**Kick-off: four-axis SCARA robot arm**

A firm that rents automation to small factories needs a table-top SCARA: two arm joints, a vertical lift and a roll at the tool. Its units change site every few weeks, get bumped and run into their end stops. Its own technicians must be able to change any motor without separating the arms. We plan 300 a year for the middle of the market; price counts, but so does uptime.

Targets:
- Reach 600 mm. Payload 5 kg at most, 2 kg in normal cycles.
- Shoulder ±115° at 330°/s, elbow ±125° at 500°/s, lift 900 mm/s, roll ±180° at 1,000°/s with 2.5 N m continuous. Stretched, with 2 kg and the tool raised, each arm joint gets to speed in 0.2 s.
- The lift has 306 mm between its stops; the tool face reaches from table level to at least 240 mm above it.
- Repeatability ±0.03 mm.
- It bears 150 N upward at the tool, and 200 N sideways at any exposed cable entry.
- At most 25 kg, 900 mm high, and 360 × 200 mm on the table, sockets included.
- Stop category 1 (IEC 60204-1). A stop or power cut must not drop the load, yet a trapped part can be freed while the stop is active.
- Joint positions survive 12 months in store.
- 15,000 running hours, indoors, with no grease on the hirer's goods.

Fixed interfaces:
- Tables: four M8 threads on 276 × 146 mm, two 6 mm dowels diagonally on 276 × 114 mm.
- Tools: 25 mm spigot, four M5 screws and a 4 mm pin on a 44 mm circle. They need two 4 mm air lines and an eight-core cable.
- Our controller: four 200 V servo motors, 900 W in all, plus 24 V, through two size 10B rectangular plugs.

We have milling, turning, sheet metal, welding, printing and assembly in house, and regular suppliers for castings, forgings, mouldings, extrusions, gears, grinding, coating and electronics.

The designer's answer:

## What the numbers ask of each joint

The worst pose is the stretched arm. An upward push of 150 N at 600 mm tilts the shoulder with 90 N m, and the elbow, at 280 mm, with 42 N m. I estimate the inertia about the shoulder at 3.2 kg m² with 2 kg aboard, and about the elbow at 0.5 kg m².

- Shoulder: 330°/s is 5.8 rad/s. In 0.2 s that takes 3.2 × 5.8 / 0.2 = 93 N m.
- Elbow: 500°/s is 8.7 rad/s, so 0.5 × 8.7 / 0.2 = 22 N m.
- Lift: 5 kg plus about 0.7 kg of moving shaft weighs 56 N. The 150 N push governs.
- Roll: 2.5 N m continuous.

## Where lift, gears and cables go

| Choice | Taken | Rejected, and why |
|---|---|---|
| Lift | Ball screw spline at the nose: one shaft lifts and turns | A column that lifts the whole arm carries some 12 kg of arms on every stroke |
| Arm gears | Strain wave reducers | A planetary gear with 1 arcmin of play moves the tool 0.17 mm at 600 mm; the target is ±0.03 |
| Elbow drive | Motor and reducer on the elbow axis | With the reducer in the base, 56 N m on a 50 mm pulley radius pulls 1,120 N. A 3 mm pitch belt, at 20 N per mm, would be 56 mm wide, in an arm 42 high |
| Roll | Two belt stages | One stage needs 2.5 / 0.32 = 7.8:1. From 16 teeth that is a 119 mm pulley in a 110 mm arm |
| Cables | Conduit arching from base to elbow | A 21 mm bundle through the joints needs hollow motors and gears, and each harness change opens both joints |

Links of 320 and 280 mm make the 600 mm reach. The inner arm's underside is at 270 mm, the outer arm's at 317.

## Two arm joints that come apart from the motor side

The shoulder has a 400 W motor and a size 25 reducer of 80:1. 5,000 rpm gives 375°/s, and the reducer bears 137 N m at peak. The elbow has 200 W and a size 20 reducer of 50:1: 600°/s and 56 N m. Each reducer's crossed roller bearing carries the tilting moment, so the joints need no second bearing if its tilt rating exceeds the 90 and 42 N m above; the supplier has to confirm that.

Each wave generator stays on its motor and comes out with it. At the shoulder the cam is 62.2 mm over its long axis, more than the motor's 50 mm pilot. That motor therefore sits on a 92 mm flange of its own, which passes the base's 94 mm bore. An Oldham coupling lets the cam centre itself.

Lip seals on both motor shafts and seven O-rings hold the grease.

## One shaft for lift and roll

The quill is 16 mm in diameter with a 20 mm lead and an 11 mm bore. Its screw nut is driven 30 to 45 teeth by a 200 W motor: 5,000 × 30/45 × 20/60 = 1,111 mm/s. I rate the lift at 250 N, 750 N at peak.

Turning the spline nut alone would also screw the quill up or down, so the lift motor follows every roll. At 1,200°/s that costs 67 mm/s and leaves about 1,040.

The roll's 100 W motor drives 18 to 64, then 16 to 64 teeth, 14.2:1 in all. That is 0.32 × 14.2 = 4.5 N m before losses; I rate it at 3.3. The second belt limits the peak to 7 N m, at 229 N. Its pull overhangs the intermediate shaft's bearings and puts 229 × 27/12 = 515 N on the upper one. With C = 5.1 kN that gives (5,100/515)³ = 970 million turns, or 20,000 h at 800 rpm. That leaves out the belt's preload: 15,000 h allow 569 N, or 253 N of belt load in all. The preload has to be set and the sum redone; more needs a larger bearing.

The quill is the soft spot. Fully out, the tool face is 378 mm below the middle of the spline nut. I cap the moment there at 20 N m, so the controller must lower acceleration and speed for heavy loads or a long quill: stretched and fully out, 5 kg at 330°/s pull with 5 × 5.8² × 0.6 = 101 N, where the cap allows 53.

## Pieces and how they are made

| Pieces | Material | Process | What it asks of the shape |
|---|---|---|---|
| Base, inner arm, arm frame | aluminium A356 | sand cast, milled | 1–2° draft, walls about 7 mm, stock only on working faces |
| Cover | ABS V0 | injection moulded | 3 mm wall, 0.6° draft, slot edges leaning 3° |
| Motor adapters, motor flange, stop cap | aluminium 6061-T6 | turned, drilled, anodised | round; adapters and flange have pilots for centring |
| Nut bracket, idler carrier | aluminium 6061-T6 | milled, anodised | reachable from two sides |
| Three large pulleys | aluminium 6061-T6 | sawn from toothed stock, turned | no flanges |
| Pillars; spline cover | aluminium 6061-T6 | hexagon bar, turned; laser cut | plain outlines |
| Motor plates | mild steel S235 | laser cut, tapped, zinc plated | flat, 6 mm |
| Panels, lids, cable brackets | steel DC01 | laser cut, some bent; zinc or paint | 2 and 3 mm sheet |
| Stop studs | 42CrMo4 | turned from hexagon | a broad seat |
| Idler shaft, collars, tool flange | steel C45 | turned; shaft ground | round blanks |
| Two boards | FR4 | etched, placed | |

At 300 a year sand patterns suit the three castings. The cover's mould is the dearest tool, but it forms bosses, screw wells and slot in one shot.

Bought in: motors, reducers, quill with nuts, belts, pinions, bearings, clamps, connectors and conduit.

## Cables past two moving joints

Nine cables and two air tubes run in a 35 mm conduit. It comes down on the elbow axis through a swivelling fitting, and a clamp grips the bundle at each end. The base keeps a service loop, so the connector plate draws out with its leads on. Air unions and tool socket sit on a fixed steel panel beside the elbow. No lead ends on the cover.

## Stops, brakes and memory

Steel studs with urethane sleeves stop the shoulder at 132.5° and the elbow at 141°. At full shoulder torque the stud sees 137 / 0.080 = 1.7 kN.

The lift has a spring-applied brake. So has the roll, because a load would otherwise wind the quill down through the braked screw nut. A release button on a 24 V feed that survives the stop opens both in short pulses, so the load comes down in steps of 15 mm at most.

An AA lithium cell backs up the four encoders, behind a lid on the outside.

## Assembly and service

1. Build the shoulder drive on the bench, lower it into the base, and add the inner arm.
2. Build the outer arm: elbow drive, spline nut, roll motor, idler, lift motor, quill. Screw it on from below.
3. Fit cable bracket, harness and user panel. Pass the cover over the conduit's free end.
4. Lead the harness into the base, close it, fit collars and tool flange, and zero the joints with gauge pins.

The shoulder motor leaves through the bottom hatch once the bottom plate and four M4 screws are out; the elbow motor leaves upward once the cover is slid up the conduit and cable bracket and user panel are off.

## Check against the brief

The three changes called for below are still missing from the model that follows; all three hold up its release.

| Target | Verdict |
|---|---|
| Reach 600 mm | Met: 320 + 280 |
| Payload 5 kg | Met: 56 of the lift's 250 N, at reduced acceleration and speed |
| Ranges | Roll met: ±360°. Shoulder ±130° and elbow ±140° as drawn; to be checked with the stronger buffers |
| Speeds | Met: 375, 600 and 1,200°/s; lift 1,040 mm/s while rolling |
| 0.2 s to speed | 93 of 137 and 22 of 56 N m, on estimated inertia; to be tested |
| Roll torque 2.5 N m | Met: 3.3, or 2.8 while the lift holds 150 N, as the screw's torque (150 × 0.02 / 2π = 0.5 N m) comes back through the spline |
| Lift 306 mm, tool at 0 to 240 mm | As drawn, −37 to 269 clear of the base; to be checked with the longer quill |
| ±0.03 mm | To be tested |
| 150 N up | Lift force met (250 N); tilt ratings to be confirmed, arm deflection to be tested |
| 200 N sideways | To be tested; the fitting has 1.5 mm before it leans on the cover |
| 25 kg | 22 estimated; to be weighed |
| 900 mm high | Met as drawn: quill 748; conduit about 780 with the shoulder at its limit. To be checked with the longer quill, which has 152 mm to grow |
| 360 × 200 mm | Met: 323 × 170 over foot and latches |
| Stop and release | Brakes and feed provided; to be tested. For category 1 the controller must brake the axes before it cuts the drives: to be confirmed by the buyer |
| Runs into the end stops | Not met: the buffers bear only overruns already being braked |
| Moves and bumps | Not shown; knocks on cover, conduit and quill to be tested |
| 12 months' memory | Met on paper: 2.4 Ah / 0.16 mA = 15,000 h |
| 15,000 h | Not shown: idler bearing 20,000 before belt preload; reducers, belts, ball nuts and harness to be tested |
| No grease outside | Not met: reducers sealed, but the greased quill runs bare above the goods. Bellows must enclose it above and below the arm, to be tested; their folded height has to be worked out and may lengthen the quill |
| Motor change | Elbow, lift and roll met, arms stay joined. Shoulder not met: the arms stay joined there too, but off its table the robot can tip until a bracket locks them |
| Tables, tools, controller | Met: M8 on 276 × 146, dowels on 276 × 114; 25 mm recess, four M5 and 4 mm pin on 44, two 4 mm air lines, eight cores; 900 W, 24 V, two 10B plugs |
| Price | Not costed |

Trade-offs; the end stops and the shoulder motor change are misses, and stay open until the model is changed:
- At the 20 N m cap, 53 N at the tool bends the extended quill by 1.5 to 2 mm, so it needs time to settle, which has to be measured.
- The stops are for overruns already being braked, and need inspection after a crash. These units will hit them, so shoulder, elbow and lift need buffers that bear a full-speed run: with 5 kg the shoulder brings (3.2 + 3 × 0.6²) × 6.5² / 2 = 90 J, and its rotor and a drive still pushing add to that. Their stroke has to be worked out; it may take arm range beyond the ±115° and ±125° asked, and lengthens the quill, as the lift has none of its 306 mm to spare.
- The robot comes off its table for a shoulder motor change. Unbolted, it can tip when the unbraked arms swing out, so a bracket must lock them folded and swung back first, and a second person hold the robot; the balance in that pose has to be worked out.
- The outer arm clears the base's conduit fitting by only 2.5 mm in height.
- Fully folded and swung back, the tool stands 209 mm from the shoulder axis, over foot, plugs and the base's rear corners. Even with the quill up, the tool face is only 269 − 262 = 7 mm above the base, so software must keep the quill up there, and bar longer tools from that pose.

design.py (build123d, millimetres) builds the pieces and their assembly, and ends with product, the parts list, where each made piece names the folder of its shop programs. Its other words: bodies: what moves as one, the first standing still; joins: how the copies of a body hold; joints: a tree, each at 0 in the pose drawn; stops: copies that meet at the end of a range; couples: gears, screws, belts and cables; cables: drawn only; order: each copy with the way it comes from, and how far; show: about six seconds of the product at work; stands: false if it is held, hung or bolted down; mounted: what a wall, door or bench holds; yearly: how many are made in a year; spec: the ratings, loads, sizes and flows of such a product; drives: what moves each axis; tools: tool points with their payload; unit: two parts of one bought reducer or screw. Part 1 of 4:

FILE: design.py
"""Four-axis SCARA robot, 600 mm reach, 306 mm between the lift's stops, 5 kg payload."""
import math
from types import SimpleNamespace as Sizes

from build123d import *


# ---------------------------------------------------------------- axes
INNER_LINK, OUTER_LINK = 320, 280
SHOULDER_POSE, ELBOW_POSE = -37, 49  # from the stretched arm, anticlockwise from above
SHOULDER_RANGE, ELBOW_RANGE, ROLL_RANGE = 130, 140, 360  # to each side

# ---------------------------------------------------------------- shop sizes
PITCH = {3: 0.5, 4: 0.7, 5: 0.8, 8: 1.25, 12: 1.75}  # ISO metric coarse
TAP_DRILL = {3: 2.5, 4: 3.3, 5: 4.2, 8: 6.8, 12: 10.2}
CLEARANCE = {3: 3.4, 4: 4.5, 5: 5.5, 8: 9}
COUNTERBORE = {3: 6, 4: 8, 5: 9.5}
HEAD = {3: 5.5, 4: 7, 5: 8.5}  # ISO 4762
KEY_SIZE = {3: 2.5, 4: 3, 5: 4}
SINK = 0.5  # of a cap screw's head under the face
RUN_OUT = 2.5  # pitches of tap drill under a blind thread
FIT, RIM_FIT = 0.03, 0.12  # taken off a pilot or shaft in an H7 bore, and off an adapter in its milled seat
RUN = 0.1  # on the diameter of what turns inside a bought unit
LEAD_IN = 0.5
EDGE_BREAK = 0.3  # on the castings' cut edges
DRAFT, POCKET_DRAFT, CAST_RADIUS = 1, 2, 3  # of the sand castings
SHEET, BRACKET_SHEET, PLATE, PLATE_RADIUS = 2, 3, 6, 4  # a sheet bends at an inside radius of its thickness
CLINCH_HOLE, CLINCH_SHANK, CLINCH_BODY = 5.4, 0.9, (7.9, 2)  # self-clinching nut M4
STANDOFF_HOLE, STANDOFF_LENGTH, BOARD, BOARD_HOLE = 4.2, 8, 1.6, 3.2
DOWEL, DOWEL_LENGTH, DOWEL_DEPTH = 4, 12, (6, 8)  # the hole that it is pressed into, the hole that it enters
# Where a pilot or a dowel centres a piece, the pin that clocks it has a diamond head: its lands lie across the radius, and it gives 0.07 each way along it.
DIAMOND_LAND, DIAMOND_FLANK, DIAMOND_PRESS = 0.8, 30, 0.03  # its shank is u6 in H7, so that it can't turn
DIAMOND_LENGTH = sum(DOWEL_DEPTH) - 0.5  # it is captive between the floors of its two holes
GAUGE_PIN, GAUGE_DEPTH = 6, 10  # H7 holes for the pin by which shoulder and elbow are zeroed

# ---------------------------------------------------------------- base
BASE_X, BASE_LENGTH, BASE_WIDTH, BASE_TOP = 50, 252, 148, 262
BASE_CORNER, BASE_WALL, BASE_REAR_WALL, BASE_ROOF, BASE_FLOOR = 4, 7, 11, 10, 14  # walls
BASE_DECK, BASE_DECK_END, BASE_ROOM_RADIUS = 24, 62, 6  # thick roof under the shoulder
FOOT_LENGTH, FOOT_WIDTH, FOOT_HEIGHT, FOOT_CORNER = 302, 170, 12, 12
FOOT_HOLE_PITCH, FOOT_SCREW = (276, 146), 8
FOOT_SEAT, FOOT_SEAT_X = 11.5, 127  # the drafted foot's ends are milled flat under the bolt heads, and run out blunt in the wall's fillet
FOOT_DOWEL, FOOT_DOWEL_Y, FOOT_DOWEL_DEPTH = 6, 57, 8  # two H7 holes from below locate the robot on its table
STOP_FACE_X, STOP_FACE_DEPTH = (30, 100), 10  # here both sides are milled flush, for the stop and the gauge pin
PAD_GAPS, PAD_HEIGHT = (232, 98), 2
HATCH, BOTTOM_PLATE, BOTTOM_SEAT, BOTTOM_SCREW_PITCH = (202, 106), (228, 132), 4.5, (216, 120)
WINDOW, REAR_PLATE, REAR_SEAT, WINDOW_Z, REAR_SCREW_PITCH = (94, 196), (116, 220), 173, 128, (104, 208)
OPENING_CORNER, PLATE_CORNER, PLATE_GAP, CAST_GAP = 10, 8, 0.5, 1.5
SHOULDER_SINK, SHOULDER_BORE = 10, 94  # the bore passes the motor with its plugs
EARTH_PAD_X, EARTH_PAD, EARTH_PAD_HEIGHT = 56, 14, 1.5  # under the deck

# ---------------------------------------------------------------- connectors, conduit, harness
CONNECTOR_Y = (32, -34)  # on the rear plate: power above, signals below
CONNECTOR_FLANGE, CONNECTOR_BODY = (93, 43, 4), (73, 43, 30)  # Han 10B bulkhead housing
CONNECTOR_CUT_OUT, CONNECTOR_SCREW_PITCH, CONNECTOR_BACK = (66, 35), (83, 32), 16  # Han 10B panel cut-out
LATCH_PIVOT, LATCH_PIN, LATCH_WIDTH, LATCH_WALL, LATCH_REACH, LATCH_TOP = (24, 14), 5, 52, 3, 48.5, 42
CONDUIT, CONDUIT_X = 35, 124
FITTING, FITTING_RIM, FITTING_FLATS, FITTING_HEXAGON = 48, (50, 4), 45, 14
FITTING_LENGTH, SWIVEL_LENGTH = 51, 62  # the outer arm passes over the base's fitting
FITTING_THREAD, FITTING_PITCH, FITTING_TAIL, FITTING_BORE, FITTING_SOCKET = 36, 1.5, 12, 28, 30
FITTING_WASHER, LOCKNUT = (56, 1.5), (44, 6)
BUNDLE, BUNDLE_CORE = 21, 4.7  # the harness: nine cables round two air tubes, whose middles lie on the core's circle
CLAMP_BORE, CLAMP_LINER = 18.5, 25  # the rubber liner as it comes: the bundle squeezes its wall by a third
CLAMP_BLOCK, CLAMP_REACH, CLAMP_CAP, CLAMP_SCREW_PITCH = (44, 16), 34, 16, 33
LUG, LOCK_WASHER = 0.8, (4.3, 8, 0.5)  # at the earth points
BASE_BRACKET, BASE_BRACKET_Y, BASE_BRACKET_PAD = (48, 34), 96, 54  # on a pad over the window, so the plate comes off alone
BASE_BRACKET_SCREW_Y, BASE_BRACKET_NOTCH, BASE_CLAMP_Y = 105, 10, 87  # the plate is notched round the bracket's screws
PORT, PORT_HOLE, PORT_PITCH, PORT_DEPTH, PORT_NUT, AIR_TUBE = 12, 12.2, 1, 16, (14, 3), 4  # air unions and tool socket
PLATE_UNIONS = [(16, 68), (37, 68)]
PLATE_EARTH = (-20, -1)  # the stud between the connectors, on a spot left bare of paint
BATTERY_BOARD, BATTERY_BOARD_Y, BATTERY_HOLE_PITCH = (84, 36), -76, (75, 27)
BATTERY_STANDOFF, CELL_WINDOW, BATTERY_LID, LID_SCREW_PITCH = 20, (62, 26), (92, 36), 80  # the cell is changed from outside
BRAKE_BOARD, BRAKE_BOARD_Z, BRAKE_HOLE_PITCH = (68, 44), 112, (29, 35)
BATTERY_SOCKET, HOLDER_Y, HOLDER_PEG, HOLDER_PEG_PITCH = (0, 12), -3, 2.64, (46.5, 12)  # Keystone 2460 AA holder
BRAKE_SOCKETS = dict(supply=(-4, 9), lift=(5, -14), roll=(-5, -14), button=(-25, 9), lamp=(-25, -3))

# ---------------------------------------------------------------- servo motors
FRAME_60 = dict(frame=60, flange=8, corner=80, pilot=50, pilot_height=3, circle=70, screw=5, shaft=14, shaft_length=30,
                collar=17, collar_height=4, magnets=32, encoder=22, plug=(13, 14, 18))
FRAME_40 = dict(frame=40, flange=6, corner=54, pilot=30, pilot_height=2.5, circle=46, screw=4, shaft=8, shaft_length=25,
                collar=10, collar_height=3, magnets=20, encoder=20, plug=(11, 11, 14))
SHOULDER_MOTOR = Sizes(body=69, brake=0, sealed=True, **FRAME_60)  # 400 W
ELBOW_MOTOR = Sizes(body=51, brake=0, sealed=True, **FRAME_60)  # 200 W
LIFT_MOTOR = Sizes(body=78, brake=27, sealed=False, **FRAME_60)  # 200 W with brake
ROLL_MOTOR = Sizes(body=89, brake=31, sealed=False, **FRAME_40)  # 100 W with brake: without it a load would wind the quill down through the braked screw nut
KEY_WIDTH, KEY_LENGTH, KEY_TOP, KEYWAY_TOP = 5, 20, 9, 9.3  # DIN 6885 on a 14 shaft
FLAT_DEPTH = 0.5
SEAL_OUTSIDE, SEAL_WIDTH, SEAL_PRESS = 30, 5, 0.25  # DIN 3760; the motor comes with it, on a hardened and plunge-ground journal

# ---------------------------------------------------------------- shoulder and elbow gears
SHOULDER = Sizes(ratio=80, case=110, length=31, spline=84, cup=62.6, race=80, roller=4, input_circle=74, input_screw=4,
                 output_circle=96, output_screw=5, input_seal=65, output_seal=85, bore=63, motor_flange=9,
                 adapter=130, rim=SHOULDER_SINK, neck=108, adapter_circle=118, adapter_screw=4, adapter_screws=12, adapter_start=15, adapter_dowel=90,
                 blind_dowel=False)
ELBOW = Sizes(ratio=50, case=90, length=29, spline=70, cup=50, race=66, roller=3, input_circle=62, input_screw=3,
              output_circle=80, output_screw=4, input_seal=52, output_seal=70, bore=FRAME_60["pilot"], motor_flange=0,
              adapter=102, rim=17, neck=None, adapter_circle=91, adapter_screw=4, adapter_screws=8, adapter_start=0, adapter_dowel=67.5,
              blind_dowel=True)  # its dowel hangs from the frame, and is captive over the floor of the adapter's hole
# Each wave generator comes on its motor, through the adapter's bore and into the flexspline's toothed end. The shoulder's is 62.2 over
# its major axis, more than the motor's pilot, so that motor sits on a flange of its own, which passes the base's bore and hatch.
MOTOR_FLANGE, MOTOR_FLANGE_CIRCLE, MOTOR_FLANGE_SCREW, MOTOR_FLANGE_THREAD = 92, 82, 4, 9
SPIGOT_LENGTH, SPIGOT_GROOVE_Z, SPIGOT_O_RING, SEAL_LEAD_IN = 7, 2.5, 60, 1.5
MOTOR_FLANGE_START, MOTOR_TURN = 30, 15  # the flange's screws stand beside the motor's plugs, and between the reducer's screws
INPUT_SCREWS, OUTPUT_SCREWS = 12, 8
INPUT_PIN_ANGLE, OUTPUT_PIN_ANGLE = 180 / INPUT_SCREWS, 180 / OUTPUT_SCREWS  # midway between two screws
INPUT_THREAD, OUTPUT_THREAD, MOTOR_THREAD = 9, 16, 9.5
HAT_FLANGE, CUP_WALL, CORD, CORD_GROOVE = 3, 0.6, 1.5, (2, 1.2)
ADAPTER_HEIGHT, GEAR_Z = 17, 14  # these and the heights of Oldham ring and wave generator count from the adapter's face
HUB, HUB_FLANGE, HUB_FLANGE_Z, HUB_CLIP, HUB_RECESS = 23, 34, 10, (27, 1), 20.4
HUB_END = 30.5  # from the motor's face: the end screw clamps a hub or pinion against the shaft's collar
OLDHAM_Z, OLDHAM_DOG, OLDHAM_FLOAT = 14, (6, 2), 0.3  # the cam centres itself in the gear; the pilots can stray by 0.13 in all
GENERATOR_Z, GENERATOR_WIDTH, GENERATOR_WEB, GENERATOR_RECESS = 18, 9, 7, 36
HUB_WASHER = (5.3, 20, 3)  # hardened: it carries the end screw's preload across the hub's bore

# ---------------------------------------------------------------- inner arm
INNER_Z, INNER_HEIGHT, SHOULDER_RADIUS, ARM_RADIUS = 270, 42, 65, 55
INNER_WALL, INNER_ROOF, RIB, RIB_NODES = 7, 7, 6, (84, 148, 208, 268)
# The sleeves touch at 132.5 and 141 degrees. Even on the bare stud, the shoulder stops 2 short of the conduit fitting.
SHOULDER_STOP_X, ELBOW_STOP_X, STOP_BOSS, STOP_RIB = 118, 112, 28, 20
STOP_THREAD, STOP_TAIL, STOP_FLATS, STOP_HEXAGON, STOP_BODY, STOP_HEIGHT = 12, 22, 24, 4, 20, 15
BUFFER, BUFFER_STRETCH = 26, 0.5  # the urethane sleeve
BUFFER_GAP = 1.5  # the shoulder's sleeve swings past the base's two front corners, which are milled flush there
# Zero: a gauge pin under the arm meets the base's sides at 120.1 degrees; one under the outer arm meets this flat at -96.2.
SHOULDER_GAUGE_X, GAUGE_FLAT_X, GAUGE_FLAT_Y, GAUGE_FLAT_LENGTH, GAUGE_FLAT_RADIUS = 89, 275, -54.5, 16, 8  # on the far side

# ---------------------------------------------------------------- outer arm; heights count from its underside
OUTER_Z, SEAM = 317, 27
FRAME_HEIGHT, FRAME_WALL, FRAME_FLOOR, FRAME_LIP_RADIUS = 30, 7, 6, 51.7
ELBOW_SINK, ELBOW_BORE, NOSE_BOSS_RADIUS = 13, 82, 36
LUG_Y, LUG_RADIUS, POST_TOP, POST_RADIUS, POST_WEB_TOP = 39, 7, 68, 6.5, 29
FRAME_STOP_BOSS, FRAME_STOP_TOP, FRAME_STOP_RIB = 22, 24, (34, 8.5)  # the rib ties the boss to both walls
FRAME_THREAD, SLOT_TRAVEL, PILOT_GAP = 12, 5, 0.6
ROLL_LUG_PITCH, LIFT_POST_PITCH, IDLER_LUG_PITCH, PLATE_WIDTH = 26, 40, 34, 92
ROLL_PLATE_LENGTH, LIFT_PLATE_LENGTH, BELT_MOUTH = 46, 64, 38  # the lift motor's plate is open over its belt
PILLAR_X, PILLAR_Y, PILLAR_FLATS, PILLAR_THREAD, PILLAR_STUD = 40, 38, 13, 8, 12
NOSE_TOP, HUMP_TOP, HUMP_RISE, SLOPE_FOOT, SLOPE_ANGLE, HUMP_RADIUS, SLOPE_RADIUS = 101, 180, 2.5, 225, 62, 70, 18
COVER_OVERHANG, COVER_EDGE = 1, 2
COVER_WALL = 3
COVER_DRAFT = 0.6
COVER_SCREW_X, COVER_SCREW_Y, COVER_SCREW_WELL, COVER_BOSS = 125, 12, 8, 12
BUSH, BUSH_BORE, BUSH_FLANGE = 5, 3.6, (7.5, 0.5)  # as long as the cover's wall is thick, so no screw squeezes the plastic
TAB_X, TAB_ANGLE, TAB_WIDTH, TAB_BOTTOM, TAB_SCREW_Z = 53, 191, 14, 14.5, 21  # the rim's two tabs, on the far side and at the rear
TAB_THREAD, RECESS_RADIUS, RECESS_GAP = 8, 3, 0.5  # tabs and user panel lie in recesses of the frame
NOSE_SCREW_X, NOSE_SCREW_Y, NOSE_SCREW_Z, NOSE_SCREW_BOSS = -26, 41, 22, 11  # from below, through frame and nut bracket into the cover
INSERT, INSERT_LENGTH, INSERT_FLANGE = 5.6, 8, (7.9, 1)  # heat-set M4; its flange seats on the nut bracket
COVER_GAP = 0.5  # round the fitting and the stop cap
BUTTON, BUTTON_PITCH, BUTTON_DEPTH, BUTTON_NUT = 12, 0.75, 20, (14, 3)  # the lamp has the same
# The user panel stands fixed beside the elbow, on the far side, and the cover's slot passes over it: no lead goes to the cover or near a belt.
USER_X, USER_Y, USER_WIDTH, USER_SLOT = 22, -50, 38, 18  # the slot's width at its top
SHUT_OFF = 3  # the slot's edges lean by this, as the mould's halves shut on each other along them
USER_TONGUE, USER_BOTTOM, USER_SCREW_Z, USER_SCREW_PLAY = 24, 15.5, 23, 1.5  # its foot is screwed to the frame
USER_NECK, USER_NECK_Z, USER_NECK_END, USER_SCREW_Y = 18, 162.5, -28, -35  # its top is screwed under the arm bracket
USER_PORT_Z, USER_PORT_PITCH = 75, 19  # from below: two air unions, tool socket, brake button, run lamp
BRACKET_TOE, BRACKET_LEG, BRACKET_DECK, BRACKET_TOP = -50, -34, 173, 179.5
BRACKET_RAMP_X, BRACKET_RAMP_ANGLE, BRACKET_END, BRACKET_WIDTH = 78, 20, 133, 48
BRACKET_SCREW_X, BRACKET_SCREW_Y, BRACKET_TOE_CUT, ARM_CLAMP_Z, ARM_EARTH_X = -43.5, 17, (4, 10), 150, 64

# ---------------------------------------------------------------- quill
QUILL, QUILL_LEAD, QUILL_BOTTOM, QUILL_TOP = 16, 20, -44, 427  # tool end 16 h7
QUILL_BORE, QUILL_FLAT = 11, (12, 7)  # the flat's ends catch the tool flange's set screw
QUILL_THREAD, QUILL_THREAD_PITCH, QUILL_THREAD_LENGTH, THREAD_RELIEF = 15, 1, 11, (15.4, 2)  # for the top collar
GROOVE_RADIUS, GROOVE_DEPTH, GROOVE_START, GROOVE_TURNS, SPLINE_GROOVE = 1.6, 1.2, 9, 20, 1
NUT_CASE, NUT_FLANGE, NUT_FLANGE_HEIGHT, NUT_CIRCLE, NUT_SCREWS, NUT_RACE = 48, 64, 6, 56, 6, 38
SPLINE_NUT = Sizes(z=1, length=46, nose=36, case_z=4, case=31, circle=30, screw=4)
SCREW_NUT = Sizes(z=62, length=38, nose=32, case_z=70, case=21, circle=25, screw=3)
NUT_THREAD, NUT_RECESS = 9, 65
BRIDGE_RADIUS, BRIDGE_LENGTH, BRIDGE_SPAN, BRIDGE_DECK, BRIDGE_SCREW_PITCH, BRIDGE_CORNER = 50, 68, 68, 12, (26, 82), 4
DOWEL_Y = 42  # under the nut bracket
CAP, CAP_TOP, CAP_FLANGE, CAP_ROOF, CAP_ROOM, QUILL_HOLE = 46, 107, 2, 5, 40, 17
SPLINE_COVER, SPLINE_COVER_HEIGHT, SPLINE_COVER_CIRCLE, SPLINE_COVER_THREAD, COUNTERSINK = 84, 3, 74, 8, 6.8
COLLAR, COLLAR_HEIGHT, TOP_COLLAR_Z, LOWER_COLLAR_Z, COLLAR_TURN = 33, 12, 417, -19, -25
# The release button lets a 5 kg load down in steps, at 0.3 m/s at most. The cellular top ring stops that in 3 mm, with 900 N at most and 50 N in the belt.
BUFFER_RING, LOWER_BUFFER_RING = (15.5, 32, 6), (15.5, 32, 2)  # stretched onto the quill
COLLAR_SLIT, COLLAR_SCREW_X, COLLAR_SEAT_Y, COLLAR_SCREW_Z = 1.5, 12, 4, 6
TOOL_FLANGE, TOOL_FLANGE_HEIGHT, TOOL_SLEEVE, TOOL_Z, TOOL_CIRCLE, TOOL_HOLES = 54, 5, 34, -50, 44, 4
TOOL_THREAD, TOOL_PILOT, TOOL_PILOT_DEPTH, TOOL_PIN = 5, 25, 3, 4  # the tool centres in the H7 recess and is clocked by the H7 pin hole
TOOL_SCREW, TOOL_SCREW_Z, TOOL_SEAT_Y = 5, 21.5, 5  # clamp screw and set screw, from the far side
TOOL_SLIT_Z, TOOL_SAW, TOOL_SAW_AT = 10, 63, (24.5, 38)  # two saw cuts free the clamp's jaws from the flange

# ---------------------------------------------------------------- belt drives
# Each pinion is pushed home: the lift's nose and the roll's hub seat on their motor's collar, the idler's flange on its shaft's shoulder.
LIFT_BELT = Sizes(pitch=3, length=411, width=10, z=57, small=30, large=45, hub=12, nose=1.5)  # 123 N at the lift's peak; 3GT bears 20 N a mm of width
QUILL_BELT = Sizes(pitch=3, length=300, width=15, z=37.5, small=16, large=64, hub=9, nose=0)  # 229 N at the roll's peak
MOTOR_BELT = Sizes(pitch=3, length=363, width=10, z=10.5, small=18, large=64, hub=11, nose=0)  # 57 N
TOOTH_RADIUS, TOOTH_HEIGHT, CORD_LINE, BELT_BACK = 0.85, 1.14, 0.381, 1.27  # 3GT belt
PULLEY_GROOVE, PULLEY_DEPTH, FLANK = 0.87, 1.17, 10  # 3GT pulley: the groove's radius and depth, and the angle of its mouth
LIFT_PULLEY_Z, LIFT_PULLEY_HEIGHT, ROLL_PULLEY_Z, ROLL_PULLEY_HEIGHT = 55, 14, 36, 18
IDLER_PULLEY_Z, IDLER_PULLEY_HEIGHT, IDLER_PULLEY_WEB, IDLER_PULLEY_ROOM = 7.5, 14, 4.5, 37
PINION_FLANGE, PINION_PLAY, PINION_SCREW_Z, PINION_BORE, PINION_NOSE = 1, 0.5, 5, 8, 22
PINION_CLAMP, PINION_SLIT, PINION_CLAMP_X, PINION_SEAT_Y = 22, 1, -7, 3  # the clamp hub of the roll's two pinions
BEARING_BORE, BEARING_OUTSIDE, BEARING_WIDTH, BEARING_INNER, BEARING_Z = 12, 28, 8, 17, (14, 26)
BEARING_PRESS = 0.006  # k5 on the shaft; the outer rings slide into the carrier's H7 bore, and lie between its ledge and the circlip
IDLER_END, IDLER_PRESS, IDLER_COLLAR = 10, 0.04, 15.5  # the large pulley's end is knurled
CARRIER_LENGTH, CARRIER_PLATE, CARRIER_BOSS, CARRIER_Z, CARRIER_LEDGE = 50, 6.5, 34, 13, 25
CIRCLIP_GROOVE, CIRCLIP_WIDTH, CIRCLIP = 29.4, 1.3, 1.2  # DIN 472 for a 28 bore


# ================================================================ worked-out sizes
def sin(degrees):
    return math.sin(math.radians(degrees))


def cos(degrees):
    return math.cos(math.radians(degrees))


def tan(degrees):
    return math.tan(math.radians(degrees))


def ring(diameter, count, start=0.0, x=0.0):
    return [(x + diameter / 2 * cos(start + 360 * k / count), diameter / 2 * sin(start + 360 * k / count)) for k in range(count)]


def corners(pitch, x=0.0, y=0.0):
    return [(x + i * pitch[0] / 2, y + j * pitch[1] / 2) for i, j in ((-1, -1), (1, -1), (1, 1), (-1, 1))]


def tip_radius(belt, teeth):
    return belt.pitch * teeth / (2 * math.pi) - CORD_LINE


def centres(belt):
    """The centre distance at which a stock belt is taut."""
    free = belt.length - belt.pitch * (belt.large + belt.small) / 2
    step = belt.pitch * (belt.large - belt.small) / math.pi
    return (free + math.sqrt(free ** 2 - 2 * step ** 2)) / 4


def motor_holes(motor):
    return ring(motor.circle, 4, 45)


def motor_flange_holes(turn=0.0):
    return ring(MOTOR_FLANGE_CIRCLE, 4, MOTOR_FLANGE_START + turn)


def input_holes(gear):
    return ring(gear.input_circle, INPUT_SCREWS)


def output_holes(gear, x=0.0):
    return ring(gear.output_circle, OUTPUT_SCREWS, 0, x)


def adapter_holes(gear):
    return ring(gear.adapter_circle, gear.adapter_screws, gear.adapter_start)


def input_dowel(gear):
    return ring(gear.input_circle, 1, INPUT_PIN_ANGLE)


def output_dowel(gear, x=0.0):
    return ring(gear.output_circle, 1, OUTPUT_PIN_ANGLE, x)


def adapter_dowel(gear):
    return ring(gear.adapter_circle, 1, gear.adapter_dowel)


def mirrored(points):
    """The same points, seen from the other face."""
    return [(x, -y) for x, y in points]


def nut_holes(x=0.0):
    return ring(NUT_CIRCLE, NUT_SCREWS, 0, x)


def pulley_holes(nut):
    return ring(nut.circle, NUT_SCREWS, 30)


LIFT_X = OUTER_LINK - centres(LIFT_BELT)
IDLER_X = OUTER_LINK - centres(QUILL_BELT)
ROLL_X = IDLER_X - centres(MOTOR_BELT)
SHOULDER_SEAT_Z = BASE_TOP - SHOULDER_SINK
FRONT_CORNER_REACH = SHOULDER_STOP_X - BUFFER / 2 - BUFFER_GAP
SHOULDER_POCKET = SHOULDER_SEAT_Z + GEAR_Z + SHOULDER.length - INNER_Z
ELBOW_POCKET = INNER_Z + INNER_HEIGHT - (OUTER_Z + ELBOW_SINK - GEAR_Z - ELBOW.length)
SPLINE_SEAT = SPLINE_NUT.case_z + NUT_FLANGE_HEIGHT
BRIDGE_TOP = SCREW_NUT.case_z + SCREW_NUT.case - NUT_FLANGE_HEIGHT
BRIDGE_HEIGHT = BRIDGE_TOP - FRAME_HEIGHT
CAP_Z = BRIDGE_TOP + NUT_FLANGE_HEIGHT
LOWER_RING_Z, TOP_RING_Z = LOWER_COLLAR_Z + COLLAR_HEIGHT, TOP_COLLAR_Z - BUFFER_RING[2]
LIFT_UP, LIFT_DOWN = -SPLINE_COVER_HEIGHT - LOWER_RING_Z - LOWER_BUFFER_RING[2], CAP_TOP - TOP_RING_Z
EARTH_PAD_Z = BASE_TOP - BASE_DECK - EARTH_PAD_HEIGHT
BASE_BRACKET_STEP = REAR_SEAT - CONDUIT_X - CLAMP_REACH
BASE_PAD_STEP = BASE_BRACKET_STEP - BRACKET_SHEET
LID_Y = BATTERY_BOARD_Y + HOLDER_Y
IDLER_HUB = BEARING_Z[0] - IDLER_PULLEY_Z
IDLER_TOP = QUILL_BELT.z + QUILL_BELT.width + PINION_PLAY + PINION_FLANGE + QUILL_BELT.hub
DECK_UNDERSIDE = BRACKET_DECK - BRACKET_SHEET
PILLAR_HEIGHT = DECK_UNDERSIDE - FRAME_HEIGHT
RIM_RADIUS = ARM_RADIUS - COVER_WALL
USER_RECESS, TAB_RECESS = (w + 2 * (RECESS_RADIUS + RECESS_GAP) for w in (USER_TONGUE, TAB_WIDTH))
USER_PORTS = [USER_PORT_Z + k * USER_PORT_PITCH for k in range(5)]
BRACKET_RAMP_END = BRACKET_RAMP_X + (BRACKET_TOP - BRACKET_DECK) / tan(BRACKET_RAMP_ANGLE)

FOOT_HOLES = corners(FOOT_HOLE_PITCH, BASE_X)
FOOT_DOWELS = corners((FOOT_HOLE_PITCH[0], 2 * FOOT_DOWEL_Y), BASE_X)[::2]
BOTTOM_HOLES = corners(BOTTOM_SCREW_PITCH) + [(0, s * BOTTOM_SCREW_PITCH[1] / 2) for s in (-1, 1)]
REAR_HOLES = corners(REAR_SCREW_PITCH) + [(s * REAR_SCREW_PITCH[0] / 2, 0) for s in (-1, 1)]
CONNECTOR_HOLES = [p for y in CONNECTOR_Y for p in corners(CONNECTOR_SCREW_PITCH, 0, y)]
CLAMP_HOLES = [(s * CLAMP_SCREW_PITCH / 2, 0) for s in (-1, 1)]
BASE_BRACKET_HOLES, BASE_CLAMP_HOLES, ARM_CLAMP_HOLES = ([(x, y) for x, _ in CLAMP_HOLES] for y in (BASE_BRACKET_SCREW_Y, BASE_CLAMP_Y, ARM_CLAMP_Z))
LID_HOLES = [(s * LID_SCREW_PITCH / 2, LID_Y) for s in (-1, 1)]
BATTERY_HOLES = corners(BATTERY_HOLE_PITCH, 0, BATTERY_BOARD_Y)
BRAKE_HOLES = corners(BRAKE_HOLE_PITCH, 0, BRAKE_BOARD_Z)
ROLL_LUGS = corners((ROLL_LUG_PITCH, 2 * LUG_Y), ROLL_X)
IDLER_LUGS = corners((IDLER_LUG_PITCH, 2 * LUG_Y), IDLER_X)
LIFT_POSTS = corners((LIFT_POST_PITCH, 2 * LUG_Y), LIFT_X)
PILLARS = [(PILLAR_X, s * PILLAR_Y) for s in (-1, 1)]
BRACKET_FEET = [(BRACKET_SCREW_X, s * BRACKET_SCREW_Y) for s in (-1, 1)]
COVER_SCREWS = [(COVER_SCREW_X, s * COVER_SCREW_Y) for s in (-1, 1)]
NOSE_SCREWS = [(NOSE_SCREW_X, s * NOSE_SCREW_Y) for s in (-1, 1)]
USER_TOP_SCREW = [(USER_X, USER_SCREW_Y)]
BRIDGE_HOLES = corners(BRIDGE_SCREW_PITCH)
DOWELS = [(0, s * DOWEL_Y) for s in (-1, 1)]
SPLINE_COVER_HOLES = ring(SPLINE_COVER_CIRCLE, 4, 45)
TOOL_THREADS, TOOL_PIN_HOLE = ring(TOOL_CIRCLE, TOOL_HOLES, 45), ring(TOOL_CIRCLE, 1, 180)
ELBOW_GAUGE_HOLE, ROLL_GAUGE_HOLE = ROLL_LUGS[:1], ring(TOOL_CIRCLE, 1)  # at the roll's zero a pin passes the tool flange into the second

ON_FACE = (Align.CENTER, Align.CENTER, Align.MIN)
UNDER_FACE = (Align.CENTER, Align.CENTER, Align.MAX)
REAR = Plane((REAR_SEAT, 0, WINDOW_Z), x_dir=(0, 1, 0), z_dir=(1, 0, 0))
LEG = Plane((BRACKET_LEG, 0, 0), x_dir=(0, 1, 0), z_dir=(1, 0, 0))
USER = Plane((USER_X, USER_Y, 0), x_dir=(1, 0, 0), z_dir=(0, -1, 0))
TABS = [Plane((x + RIM_RADIUS * cos(a), RIM_RADIUS * sin(a), TAB_SCREW_Z), x_dir=(-sin(a), cos(a), 0), z_dir=(cos(a), sin(a), 0))
        for x, a in ((TAB_X, 270), (-COVER_OVERHANG, TAB_ANGLE))]


# ================================================================ features
def top(z):
    """A face at height z that looks up."""
    return Plane.XY.offset(z)


def under(z):
    """A face at height z that looks down."""
    return Plane((0, 0, z), x_dir=(1, 0, 0), z_dir=(0, 0, -1))


def moved_by(points, x):
    return [(px + x, py) for px, py in points]


def disc(diameter, z0, z1, mode=Mode.ADD):
    with Locations((0, 0, z0)):
        Cylinder(diameter / 2, z1 - z0, align=ON_FACE, mode=mode)


def holes(face, points, diameter, depth, lead_in=0.0):
    with Locations(face), Locations(*points):
        Cylinder(diameter / 2, depth, align=UNDER_FACE, mode=Mode.SUBTRACT)
        if lead_in:
            Cone(diameter / 2 - lead_in, diameter / 2 + lead_in, 2 * lead_in, align=UNDER_FACE, mode=Mode.SUBTRACT)


def blind_threads(face, points, size, depth):
    holes(face, points, size, depth)
    holes(face, points, TAP_DRILL[size], depth + RUN_OUT * PITCH[size])


def counterbores(face, points, size, depth):
    holes(face, points, CLEARANCE[size], depth)
    holes(face, points, COUNTERBORE[size], size + SINK)


def half_section(*points):
    """Half the section of a round piece, from (diameter, z) corners."""
    with BuildSketch(Plane.XZ) as section:
        Polygon(*[(d / 2, z) for d, z in points], align=None)
    return section.sketch


def rounded_box(face, size, radius, at=(0, 0)):
    with BuildSketch(face) as outline, Locations(at):
        RectangleRounded(size[0], size[1], radius)
    return outline.sketch


def hexagon(face, flats):
    with BuildSketch(face) as outline:
        RegularPolygon(flats / 2, 6, major_radius=False)
    return outline.sketch


def two_circles(face, x0, r0, x1, r1):
    """Two circles on the x axis and their common tangents."""
    lean = math.degrees(math.asin((r0 - r1) / (x1 - x0)))
    a, b = (x0 + r0 * sin(lean), r0 * cos(lean)), (x1 + r1 * sin(lean), r1 * cos(lean))
    with BuildSketch(face) as outline:
        with BuildLine():
            Line((a[0], -a[1]), (b[0], -b[1]))
            ThreePointArc((b[0], -b[1]), (x1 + r1, 0), b)
            Line(b, a)
            ThreePointArc(a, (x0 - r0, 0), (a[0], -a[1]))
        make_face()
    return outline.sketch


def bent_strip(face, middle, thickness):
    """The edge view of a bent sheet, from the corners of its middle line."""
    with BuildSketch(face) as strip:
        with BuildLine():
            FilletPolyline(*middle, radius=1.5 * thickness)
        trace(line_width=thickness)
    return strip.sketch


def toothed(face, belt, teeth):
    """The outline of a 3GT pulley: round grooves with a flared mouth."""
    middle = PULLEY_GROOVE - PULLEY_DEPTH
    waist = (middle - PULLEY_GROOVE * sin(FLANK), PULLEY_GROOVE * cos(FLANK))
    mouth = (waist[0] + PULLEY_DEPTH, waist[1] + PULLEY_DEPTH * tan(FLANK))
    with BuildSketch() as groove:
        with BuildLine():
            ThreePointArc(waist, (-PULLEY_DEPTH, 0), *mirrored([waist]))
            Polyline(*mirrored([waist, mouth]), mouth, waist)
        make_face()
    with BuildSketch(face) as outline:
        Circle(tip_radius(belt, teeth))
        with PolarLocations(tip_radius(belt, teeth), teeth):
            add(groove.sketch, mode=Mode.SUBTRACT)
    return outline.sketch


# ================================================================ base
def half_plan(length, width, corner):
    """One side of a box in plan; its ends lean back from the middle plane by the draft."""
    lean = width / 2 * tan(DRAFT)
    with BuildSketch() as plan, Locations((BASE_X, 0)):
        Polygon((-length / 2, 0), (length / 2, 0), (length / 2 - lean, width / 2), (lean - length / 2, width / 2), align=None)
        fillet(plan.vertices().group_by(Axis.Y)[-1], corner)
    return plan.sketch


def half_end(low, high):
    """One side of the foot's end view, from the heights at the middle plane and at the foot's edge."""
    with BuildSketch(Plane.YZ) as end:
        Polygon((0, low[0]), (FOOT_WIDTH / 2, low[1]), (FOOT_WIDTH / 2, high[1]), (0, high[0]), align=None)
    return end.sketch


def base_outside(stock=0.0):
    """The base's skin, parted on its middle plane; stock lies on the roof and under the foot."""
    lean = FOOT_WIDTH / 2 * tan(DRAFT)
    crown = stock + lean if stock else 0
    with BuildPart() as skin:
        extrude(half_plan(FOOT_LENGTH, FOOT_WIDTH, FOOT_CORNER), 2 * FOOT_HEIGHT, both=True)
        extrude(half_end((-crown, -stock), (FOOT_HEIGHT + lean, FOOT_HEIGHT)), FOOT_LENGTH, both=True, mode=Mode.INTERSECT)
        extrude(half_plan(BASE_LENGTH, BASE_WIDTH, BASE_CORNER), BASE_TOP + FOOT_HEIGHT)
        root = skin.edges().filter_by_position(Axis.Z, FOOT_HEIGHT, FOOT_HEIGHT + lean).filter_by_position(Axis.Y, 1, BASE_WIDTH / 2 + 1)
        fillet([e for e in root if abs(e.center().X - BASE_X) < BASE_LENGTH / 2], CAST_RADIUS)
        extrude(half_end((-FOOT_HEIGHT, -FOOT_HEIGHT), (BASE_TOP + crown, BASE_TOP + stock)), FOOT_LENGTH, both=True, mode=Mode.INTERSECT)
        mirror(about=Plane.XZ)
    return skin.part


def base_room():
    """The cored room inside the base."""
    front, rear = BASE_X - BASE_LENGTH / 2 + BASE_WALL, BASE_X + BASE_LENGTH / 2 - BASE_REAR_WALL
    deck, roof = BASE_TOP - BASE_DECK, BASE_TOP - BASE_ROOF
    with BuildPart() as room:
        with BuildSketch(Plane.XZ) as side:
            Polygon((front, BASE_FLOOR), (rear, BASE_FLOOR), (rear, roof), (BASE_DECK_END + 2 * (roof - deck), roof),
                    (BASE_DECK_END, deck), (front, deck), align=None)
            fillet(side.vertices(), BASE_ROOM_RADIUS + 2)
        extrude(amount=BASE_WIDTH / 2 - BASE_WALL, both=True, taper=DRAFT)
        fillet([e for f in room.faces().filter_by(Plane.XZ) for e in f.edges()], BASE_ROOM_RADIUS - 1)
        with Locations((EARTH_PAD_X, 0, EARTH_PAD_Z)):
            Cone(EARTH_PAD / 2, EARTH_PAD / 2 + BASE_ROOM_RADIUS, 2 * BASE_ROOM_RADIUS, align=ON_FACE, mode=Mode.SUBTRACT)
        # flat pad for the cable bracket, from the window up into the roof
        pad = rounded_box(REAR.offset(-BASE_PAD_STEP), (BASE_BRACKET_PAD, BASE_BRACKET[1]), CAST_RADIUS, (0, (WINDOW[1] + BASE_BRACKET[1]) / 2))
        extrude(pad, BASE_WALL, taper=-30, mode=Mode.SUBTRACT)
    return room.part


def rear_seat():
    """The cored recess for the connector plate."""
    with BuildPart() as seat:
        extrude(rounded_box(REAR, [v + 2 * CAST_GAP for v in REAR_PLATE], PLATE_CORNER + CAST_GAP), BASE_WALL)
    return seat.part


def rear_window(reach=BASE_REAR_WALL):
    """The cored window behind it, drafted from the middle plane."""
    (width, height), lean = WINDOW, WINDOW[0] / 2 * tan(DRAFT)
    with BuildPart() as window:
        with BuildSketch(REAR) as outline:
            half = [(0, -height / 2), (width / 2, lean - height / 2), (width / 2, height / 2 - lean)]
            Polygon(*half, *[(-y, -z) for y, z in half], align=None)
            fillet([v for v in outline.vertices() if abs(v.X) > 1], OPENING_CORNER)
        extrude(amount=reach, both=True)
    return window.part


def make_base():
    with BuildPart() as base:
        add(base_outside())
        add(base_room(), mode=Mode.SUBTRACT)
        # relief between the four corner pads
        with BuildSketch(), Locations((BASE_X, 0)):
            Rectangle(PAD_GAPS[0], 2 * FOOT_WIDTH)
            Rectangle(2 * FOOT_LENGTH, PAD_GAPS[1])
        extrude(amount=PAD_HEIGHT, mode=Mode.SUBTRACT)
        # bolt holes with their seats, and the dowel holes
        with BuildSketch(top(FOOT_SEAT)), Locations((BASE_X, 0)):
            Rectangle(2 * FOOT_LENGTH, 2 * FOOT_WIDTH)
            end = [(FOOT_SEAT_X - abs(y) * tan(DRAFT), y) for y in (-FOOT_WIDTH, 0, FOOT_WIDTH)]
            Polygon(*end, *[(-x, -y) for x, y in end], align=None, mode=Mode.SUBTRACT)
        extrude(amount=FOOT_HEIGHT, mode=Mode.SUBTRACT)
        holes(under(0), FOOT_HOLES, CLEARANCE[FOOT_SCREW], 2 * FOOT_HEIGHT)
        holes(under(0), mirrored(FOOT_DOWELS), FOOT_DOWEL, FOOT_DOWEL_DEPTH)
        # hatch and rear window with the seats of their plates
        seat = [v + 2 * PLATE_GAP for v in BOTTOM_PLATE]
        extrude(rounded_box(top(0), seat, PLATE_CORNER + PLATE_GAP, (BASE_X, 0)), BOTTOM_SEAT, mode=Mode.SUBTRACT)
        extrude(rounded_box(top(0), HATCH, OPENING_CORNER, (BASE_X, 0)), 2 * BASE_FLOOR, mode=Mode.SUBTRACT)
        holes(under(BOTTOM_SEAT), moved_by(BOTTOM_HOLES, BASE_X), 4, BASE_FLOOR)
        add(rear_seat(), mode=Mode.SUBTRACT)
        add(rear_window(), mode=Mode.SUBTRACT)
        holes(REAR, REAR_HOLES, 4, BASE_REAR_WALL)
        holes(REAR, BASE_BRACKET_HOLES, CLEARANCE[4], BASE_BRACKET_STEP)
        # seat of the shoulder adapter, threads of its screws, the earth screw and the conduit fitting
        holes(top(BASE_TOP), [(0, 0)], SHOULDER.adapter, SHOULDER_SINK, LEAD_IN)
        holes(top(BASE_TOP), [(0, 0)], SHOULDER_BORE, 2 * BASE_DECK)
        holes(top(BASE_TOP), adapter_holes(SHOULDER) + [(EARTH_PAD_X, 0)], SHOULDER.adapter_screw, 2 * BASE_DECK)
        holes(top(SHOULDER_SEAT_Z), adapter_dowel(SHOULDER), DOWEL, DOWEL_DEPTH[0])
        holes(top(BASE_TOP), [(CONDUIT_X, 0)], FITTING_THREAD, 2 * BASE_ROOF)
    return base.part


def make_bottom_plate():
    with BuildPart() as plate:
        extrude(rounded_box(top(0), BOTTOM_PLATE, PLATE_CORNER), SHEET)
        holes(top(SHEET), BOTTOM_HOLES, CLEARANCE[4], SHEET)
    return plate.part


def make_connector_plate():
    with BuildPart() as plate:
        extrude(rounded_box(top(0), REAR_PLATE, PLATE_CORNER), SHEET)
        for y in CONNECTOR_Y:
            extrude(rounded_box(top(0), CONNECTOR_CUT_OUT, SHEET, (0, y)), SHEET, mode=Mode.SUBTRACT)
        extrude(rounded_box(top(0), CELL_WINDOW, PLATE_RADIUS, (0, LID_Y)), SHEET, mode=Mode.SUBTRACT)
        with BuildSketch(), Locations(*[(x, y + BASE_BRACKET_NOTCH / 2) for x, y in BASE_BRACKET_HOLES]):
            SlotCenterToCenter(BASE_BRACKET_NOTCH, BASE_BRACKET_NOTCH, rotation=90)
        extrude(amount=SHEET, mode=Mode.SUBTRACT)
        holes(top(SHEET), REAR_HOLES, CLEARANCE[4], SHEET)
        holes(top(SHEET), CONNECTOR_HOLES + LID_HOLES, CLINCH_HOLE, SHEET)
        holes(top(SHEET), BATTERY_HOLES, STANDOFF_HOLE, SHEET)
        holes(top(SHEET), PLATE_UNIONS, PORT_HOLE, SHEET)
        holes(top(SHEET), [PLATE_EARTH], 4, SHEET)
    return plate.part


def make_battery_lid():
    with BuildPart() as lid:
        extrude(rounded_box(top(0), BATTERY_LID, PLATE_RADIUS, (0, LID_Y)), SHEET)
        holes(top(SHEET), LID_HOLES, CLEARANCE[4], SHEET)
    return lid.part


def make_base_bracket():
    with BuildPart() as bracket:
        extrude(rounded_box(top(0), BASE_BRACKET, PLATE_RADIUS, (0, BASE_BRACKET_Y)), BRACKET_SHEET)
        holes(top(BRACKET_SHEET), BASE_BRACKET_HOLES, CLINCH_HOLE, BRACKET_SHEET)
        holes(top(BRACKET_SHEET), BASE_CLAMP_HOLES, CLEARANCE[4], BRACKET_SHEET)
    return bracket.part


def circuit_board(size, hole_pitch, pegs=()):
    with BuildPart() as board:
        Box(*size, BOARD, align=ON_FACE)
        holes(top(BOARD), corners(hole_pitch), BOARD_HOLE, BOARD)
        if pegs:
            holes(top(BOARD), pegs, HOLDER_PEG, BOARD)
    return board.part


def make_battery_board():
    return circuit_board(BATTERY_BOARD, BATTERY_HOLE_PITCH, corners(HOLDER_PEG_PITCH, 0, HOLDER_Y)[1::2])


def make_brake_board():
    return circuit_board(BRAKE_BOARD, BRAKE_HOLE_PITCH)


# ================================================================ shoulder and elbow drives
def adapter_rim(gear):
    """The adapter's outside, from the reducer's side to the motor's."""
    d, neck = gear.adapter - RIM_FIT, [(gear.neck, ADAPTER_HEIGHT), (gear.neck, gear.rim)] if gear.neck else []
    return [*neck, (d - 2 * LEAD_IN, gear.rim), (d, gear.rim - LEAD_IN), (d, LEAD_IN), (d - 2 * LEAD_IN, 0)]


def adapter_gear_side(gear):
    """Pilots for the circular spline, and for the motor or its flange; the wave generator passes the second."""
    return [(gear.spline + 2 * LEAD_IN, ADAPTER_HEIGHT), (gear.spline, ADAPTER_HEIGHT - LEAD_IN), (gear.spline, GEAR_Z), (gear.bore, GEAR_Z)]


def motor_seat():
    """Rebate for the O-ring round a 60 frame servo motor's pilot, and the lead-in under it."""
    pilot, (width, depth) = FRAME_60["pilot"], CORD_GROOVE
    return [(pilot + 2 * width, 0), (pilot + 2 * width, depth), (pilot + 0.6, depth), (pilot, depth + 0.3)]


def adapter_motor_side(gear):
    """The lead-in for the motor flange's O-ring, or the seat of the motor itself."""
    return [(gear.bore + 2 * LEAD_IN, 0), (gear.bore, SEAL_LEAD_IN)] if gear.motor_flange else motor_seat()


def adapter_threads(gear, motor):
    """Places, size and depth of the threads that hold the motor or its flange."""
    if gear.motor_flange:
        return mirrored(motor_flange_holes(MOTOR_TURN)), MOTOR_FLANGE_SCREW, MOTOR_FLANGE_THREAD
    return motor_holes(motor), motor.screw, MOTOR_THREAD


def adapter(gear, motor):
    with BuildPart() as flange:
        revolve(half_section(*adapter_rim(gear), *adapter_motor_side(gear), *adapter_gear_side(gear)[::-1]), Axis.Z)
        counterbores(top(gear.rim), adapter_holes(gear), gear.adapter_screw, gear.rim)
        counterbores(under(0), input_holes(gear), gear.input_screw, GEAR_Z)
        blind_threads(under(0), *adapter_threads(gear, motor))
        holes(under(0), mirrored(adapter_dowel(gear)), DOWEL, DOWEL_DEPTH[1] if gear.blind_dowel else gear.rim)
        holes(top(GEAR_Z), input_dowel(gear), DOWEL, DOWEL_DEPTH[0])
    return flange.part


def make_shoulder_adapter():
    return adapter(SHOULDER, SHOULDER_MOTOR)


def make_elbow_adapter():
    return adapter(ELBOW, ELBOW_MOTOR)


def motor_flange_outside():
    """From the spigot's end to the motor's face."""
    spigot, face, end = SHOULDER.bore - FIT, SHOULDER.motor_flange, SHOULDER.motor_flange + SPIGOT_LENGTH
    return [(spigot - 2 * LEAD_IN, end), (spigot, end - LEAD_IN), (spigot, face), (MOTOR_FLANGE - 2 * LEAD_IN, face),
            (MOTOR_FLANGE, face - LEAD_IN), (MOTOR_FLANGE, LEAD_IN), (MOTOR_FLANGE - 2 * LEAD_IN, 0)]


def spigot_groove():
    """The root diameter of the O-ring's groove, and the heights of its two flanks."""
    low = SHOULDER.motor_flange + SPIGOT_GROOVE_Z
    return SHOULDER.bore - 2 * CORD_GROOVE[1], low, low + CORD_GROOVE[0]


def make_shoulder_motor_flange():  # z = 0 is the motor's face
    height, (root, low, high) = SHOULDER.motor_flange, spigot_groove()
    with BuildPart() as flange:
        revolve(half_section(*motor_flange_outside(), *motor_seat(), (SHOULDER_MOTOR.pilot, height + SPIGOT_LENGTH)), Axis.Z)
        revolve(half_section((root, low), (MOTOR_FLANGE, low), (MOTOR_FLANGE, high), (root, high)), Axis.Z, mode=Mode.SUBTRACT)
        holes(top(height), motor_holes(SHOULDER_MOTOR), SHOULDER_MOTOR.screw, height)
        holes(top(height), motor_flange_holes(), CLEARANCE[MOTOR_FLANGE_SCREW], height)
    return flange.part


def dogs(z, turn, play=0.0, mode=Mode.ADD):
    """A pair of the Oldham coupling's dogs, or the slot that they slide in."""
    with Locations(Pos(0, 0, z) * Rot(0, 0, turn)):
        Box(HUB_FLANGE + (1 if play else -1), OLDHAM_DOG[0] + play, OLDHAM_DOG[1], align=ON_FACE, mode=mode)

def make_generator_hub(gear):
    """The keyed hub of a reducer's Oldham coupling, with the clip that keeps the cam on it; it reaches down to the motor's collar."""
    start, clip = FRAME_60["collar_height"] - gear.motor_flange, GENERATOR_Z + GENERATOR_WEB + RUN
    with BuildPart() as hub:
        disc(HUB_FLANGE, HUB_FLANGE_Z, OLDHAM_Z)
        dogs(OLDHAM_Z - OLDHAM_DOG[1], 90, FIT, Mode.SUBTRACT)
        disc(HUB, start, HUB_END)
        disc(HUB_CLIP[0], clip, clip + HUB_CLIP[1])
        holes(under(start), [(0, 0)], FRAME_60["shaft"], HUB_END - start, LEAD_IN)
        Box(KEYWAY_TOP, KEY_WIDTH, 2 * HUB_END, align=(Align.MIN, Align.CENTER, Align.CENTER), mode=Mode.SUBTRACT)
        if gear.motor_flange:
            holes(top(HUB_END), [(0, 0)], HUB_RECESS, gear.motor_flange)
    return hub.part


def make_oldham_ring():
    with BuildPart() as oldham:
        disc(HUB_FLANGE, OLDHAM_Z, GENERATOR_Z)
        dogs(OLDHAM_Z - OLDHAM_DOG[1], 90)
        dogs(GENERATOR_Z, 0)
        disc(HUB + 2 * OLDHAM_FLOAT, 0, HUB_END, Mode.SUBTRACT)
    return oldham.part


def roller_section(gear, play=0.0):
    z, r = (gear.length + 6) / 2, gear.roller + play
    return half_section((gear.race - 2 * r, z), (gear.race, z - r), (gear.race + 2 * r, z), (gear.race, z + r))


def cord_groove(bore, z0, z1):
    width = CORD_GROOVE[0]
    return half_section((bore + CORD - width, z0), (bore + CORD + width, z0), (bore + CORD + width, z1), (bore + CORD - width, z1))


def make_circular_spline(gear):
    """Ring gear, in one with the inner ring of the crossed roller bearing."""
    d, end = gear.spline - FIT, gear.length - HAT_FLANGE - 1.5
    with BuildPart() as spline:
        revolve(half_section((gear.cup + RUN, 0), (d - 1, 0), (d, 0.5), (d, 11), (gear.race - RUN, 11), (gear.race - RUN, end),
                             (gear.cup + 3, end), (gear.cup + 3, 14), (gear.cup + RUN, 14)), Axis.Z)
        revolve(roller_section(gear), Axis.Z, mode=Mode.SUBTRACT)
        revolve(cord_groove(gear.input_seal, 0, CORD_GROOVE[1]), Axis.Z, mode=Mode.SUBTRACT)
        holes(under(0), input_holes(gear), gear.input_screw, INPUT_THREAD)
        holes(top(DOWEL_DEPTH[1]), input_dowel(gear), DOWEL, DOWEL_DEPTH[1])
    return spline.part


def make_crossed_rollers(gear):  # drawn as one ring
    with BuildPart() as rollers:
        revolve(roller_section(gear), Axis.Z)
    return rollers.part


def make_output_bearing(gear):
    """Sealed outer ring of the crossed roller bearing."""
    end = gear.length - HAT_FLANGE
    with BuildPart() as bearing:
        revolve(half_section((gear.spline + RUN, 7), (gear.case - FIT, 7), (gear.case - FIT, end), (gear.race, end),
                             (gear.race, 11.5), (gear.spline + RUN, 11.5)), Axis.Z)
        revolve(roller_section(gear, RUN / 2), Axis.Z, mode=Mode.SUBTRACT)
        holes(top(end), output_holes(gear), gear.output_screw, OUTPUT_THREAD)
        holes(top(gear.length), output_dowel(gear), DOWEL, DOWEL_DEPTH[1])
    return bearing.part


def make_flexspline(gear):
    rim, flange, d = GENERATOR_Z - GEAR_Z - 0.5, gear.length - HAT_FLANGE, gear.case - 0.2
    with BuildPart() as hat:
        revolve(half_section((gear.cup, rim), (gear.cup, flange), (d, flange), (d, gear.length - 0.5), (d - 1, gear.length),
                             (gear.race + 2, gear.length), (gear.race + 2, flange + CUP_WALL),
                             (gear.cup - 2 * CUP_WALL, flange + CUP_WALL), (gear.cup - 2 * CUP_WALL, rim)), Axis.Z)
        revolve(cord_groove(gear.output_seal, gear.length - CORD_GROOVE[1], gear.length), Axis.Z, mode=Mode.SUBTRACT)
        holes(top(gear.length), output_holes(gear), CLEARANCE[gear.output_screw], HAT_FLANGE)
        holes(top(gear.length), output_dowel(gear), DOWEL, HAT_FLANGE)
    return hat.part


def make_wave_generator(gear):  # the cam and its flexible bearing drawn round
    d = gear.cup - 2 * CUP_WALL - RUN
    with BuildPart() as generator:
        disc(d, 0, GENERATOR_WIDTH)
        disc(GENERATOR_RECESS, GENERATOR_WEB, GENERATOR_WIDTH, Mode.SUBTRACT)
        disc(HUB + 2 * OLDHAM_FLOAT, 0, GENERATOR_WIDTH, Mode.SUBTRACT)
        revolve(half_section((d - 9, GENERATOR_WEB), (d - 3, GENERATOR_WEB), (d - 3, GENERATOR_WIDTH), (d - 9, GENERATOR_WIDTH)),
                Axis.Z, mode=Mode.SUBTRACT)
        Box(GENERATOR_RECESS, OLDHAM_DOG[0] + FIT, OLDHAM_DOG[1], align=ON_FACE, mode=Mode.SUBTRACT)
    return generator.part


def make_lip_seal():
    case, shaft = SEAL_OUTSIDE + SEAL_PRESS, FRAME_60["collar"]
    with BuildPart() as seal:
        revolve(half_section((shaft + 1, 0), (case, 0), (case, SEAL_WIDTH), (SEAL_OUTSIDE - 3, SEAL_WIDTH),
                             (SEAL_OUTSIDE - 3, 1.5), (shaft + 4, 1.5), (shaft + 3, SEAL_WIDTH - 0.5), (shaft + 1, SEAL_WIDTH - 0.5),
                             (shaft - 0.4, SEAL_WIDTH - 1.5)), Axis.Z)
    return seal.part


def make_o_ring(bore):
    with BuildPart() as o_ring:
        Torus((bore + CORD) / 2, CORD / 2)
    return o_ring.part


# ================================================================ servo motors: face at z = 0, shaft up, plugs toward +x
def plug_middle(motor, which):
    """The middle of the power or the encoder plug."""
    x, y = (motor.frame + motor.plug[0]) / 2, motor.plug[1] / 2 + 1
    return Vector(x, y, motor.plug[2] / 2 + 2 - motor.body) if which == "power" else Vector(x, -y, -motor.body - motor.encoder / 2)


def make_stator(motor):
    with BuildPart() as stator:
        disc(motor.corner, -motor.body, 0)
        Box(motor.frame, motor.frame, motor.body, align=UNDER_FACE, mode=Mode.INTERSECT)
        with BuildSketch(top(-motor.flange)), PolarLocations(motor.circle / 2 + motor.screw, 4, 45):
            SlotCenterToCenter(2 * motor.screw, HEAD[motor.screw] + 2.5)
        extrude(amount=-motor.body, mode=Mode.SUBTRACT)
        disc(motor.pilot - FIT, 0, motor.pilot_height)
        with Locations(plug_middle(motor, "power")):
            Box(*motor.plug)
        holes(top(0), motor_holes(motor), CLEARANCE[motor.screw], motor.flange)
        disc(motor.collar + RUN, -motor.body, motor.pilot_height, Mode.SUBTRACT)
        disc(motor.magnets + 1, motor.brake - motor.body + 8 - RUN, RUN - 10, Mode.SUBTRACT)
        if motor.sealed:
            disc(SEAL_OUTSIDE, motor.pilot_height - SEAL_WIDTH, motor.pilot_height, Mode.SUBTRACT)
        if motor.brake:
            disc(motor.pilot, 4 - motor.body, motor.brake - motor.body, Mode.SUBTRACT)
    return stator.part


def make_rotor(motor):
    with BuildPart() as rotor:
        revolve(half_section((0, motor.shaft_length), (motor.shaft - FIT - 1, motor.shaft_length),
                             (motor.shaft - FIT, motor.shaft_length - 0.5), (motor.shaft - FIT, motor.collar_height),
                             (motor.collar, motor.collar_height), (motor.collar, -motor.body - 6), (0, -motor.body - 6)), Axis.Z)
        disc(motor.magnets, motor.brake - motor.body + 8, -10)
        if motor.frame == FRAME_60["frame"]:
            with BuildSketch(Plane.YZ), Locations((0, motor.shaft_length - 3 - KEY_LENGTH / 2)):
                SlotOverall(KEY_LENGTH, KEY_WIDTH - FIT, rotation=90)
            extrude(amount=KEY_TOP)
            holes(top(motor.shaft_length), [(0, 0)], 5, 12)
        else:
            with Locations((motor.shaft / 2 - FLAT_DEPTH, 0, motor.collar_height + 2)):
                Box(motor.shaft, motor.shaft, motor.shaft_length, align=(Align.MIN, Align.CENTER, Align.MIN), mode=Mode.SUBTRACT)
    return rotor.part


def make_encoder(motor):
    with BuildPart() as encoder:
        disc(motor.frame - 4, -motor.body - motor.encoder, -motor.body)
        chamfer(encoder.edges().sort_by(Axis.Z)[0], 2)
        with Locations(plug_middle(motor, "encoder") - Vector(3, 0, 0)):
            Box(motor.plug[0] + 6, motor.plug[1], motor.plug[2] - 4)
        disc(motor.collar + 2, -motor.body - 8, -motor.body, Mode.SUBTRACT)
    return encoder.part


def make_brake(motor):
    with BuildPart() as brake:
        disc(motor.pilot, 4 - motor.body, motor.brake - motor.body)
        disc(motor.collar + RUN, -motor.body, 0, Mode.SUBTRACT)
    return brake.part


# ================================================================ inner arm
def inner_arm_pockets():
    """The outline of the pockets between the zigzag ribs."""
    half = lambda x: SHOULDER_RADIUS + (ARM_RADIUS - SHOULDER_RADIUS) * x / INNER_LINK - INNER_WALL / 2
    nodes = [Vector(x, half(x) * (1 if k % 2 else -1)) for k, x in enumerate(RIB_NODES)]
    with BuildSketch() as pockets:
        add(two_circles(Plane.XY, 0, SHOULDER_RADIUS - INNER_WALL, INNER_LINK, ARM_RADIUS - INNER_WALL))
        Circle(SHOULDER_RADIUS, mode=Mode.SUBTRACT)
        with Locations((INNER_LINK, 0)):
            Circle(ARM_RADIUS, mode=Mode.SUBTRACT)
        for a, b in zip(nodes, nodes[1:]):
            with Locations((a + b) / 2):
                Rectangle((b - a).length + RIB, RIB, rotation=math.degrees(math.atan2((b - a).Y, (b - a).X)), mode=Mode.SUBTRACT)
        # the stop's boss, tied to the shoulder's hub
        Rectangle(2 * SHOULDER_STOP_X, STOP_RIB, mode=Mode.SUBTRACT)
        with Locations((SHOULDER_STOP_X, 0)):
            Circle(STOP_BOSS / 2, mode=Mode.SUBTRACT)
        fillet(pockets.vertices(), 2 * CAST_RADIUS)
    return pockets.sketch
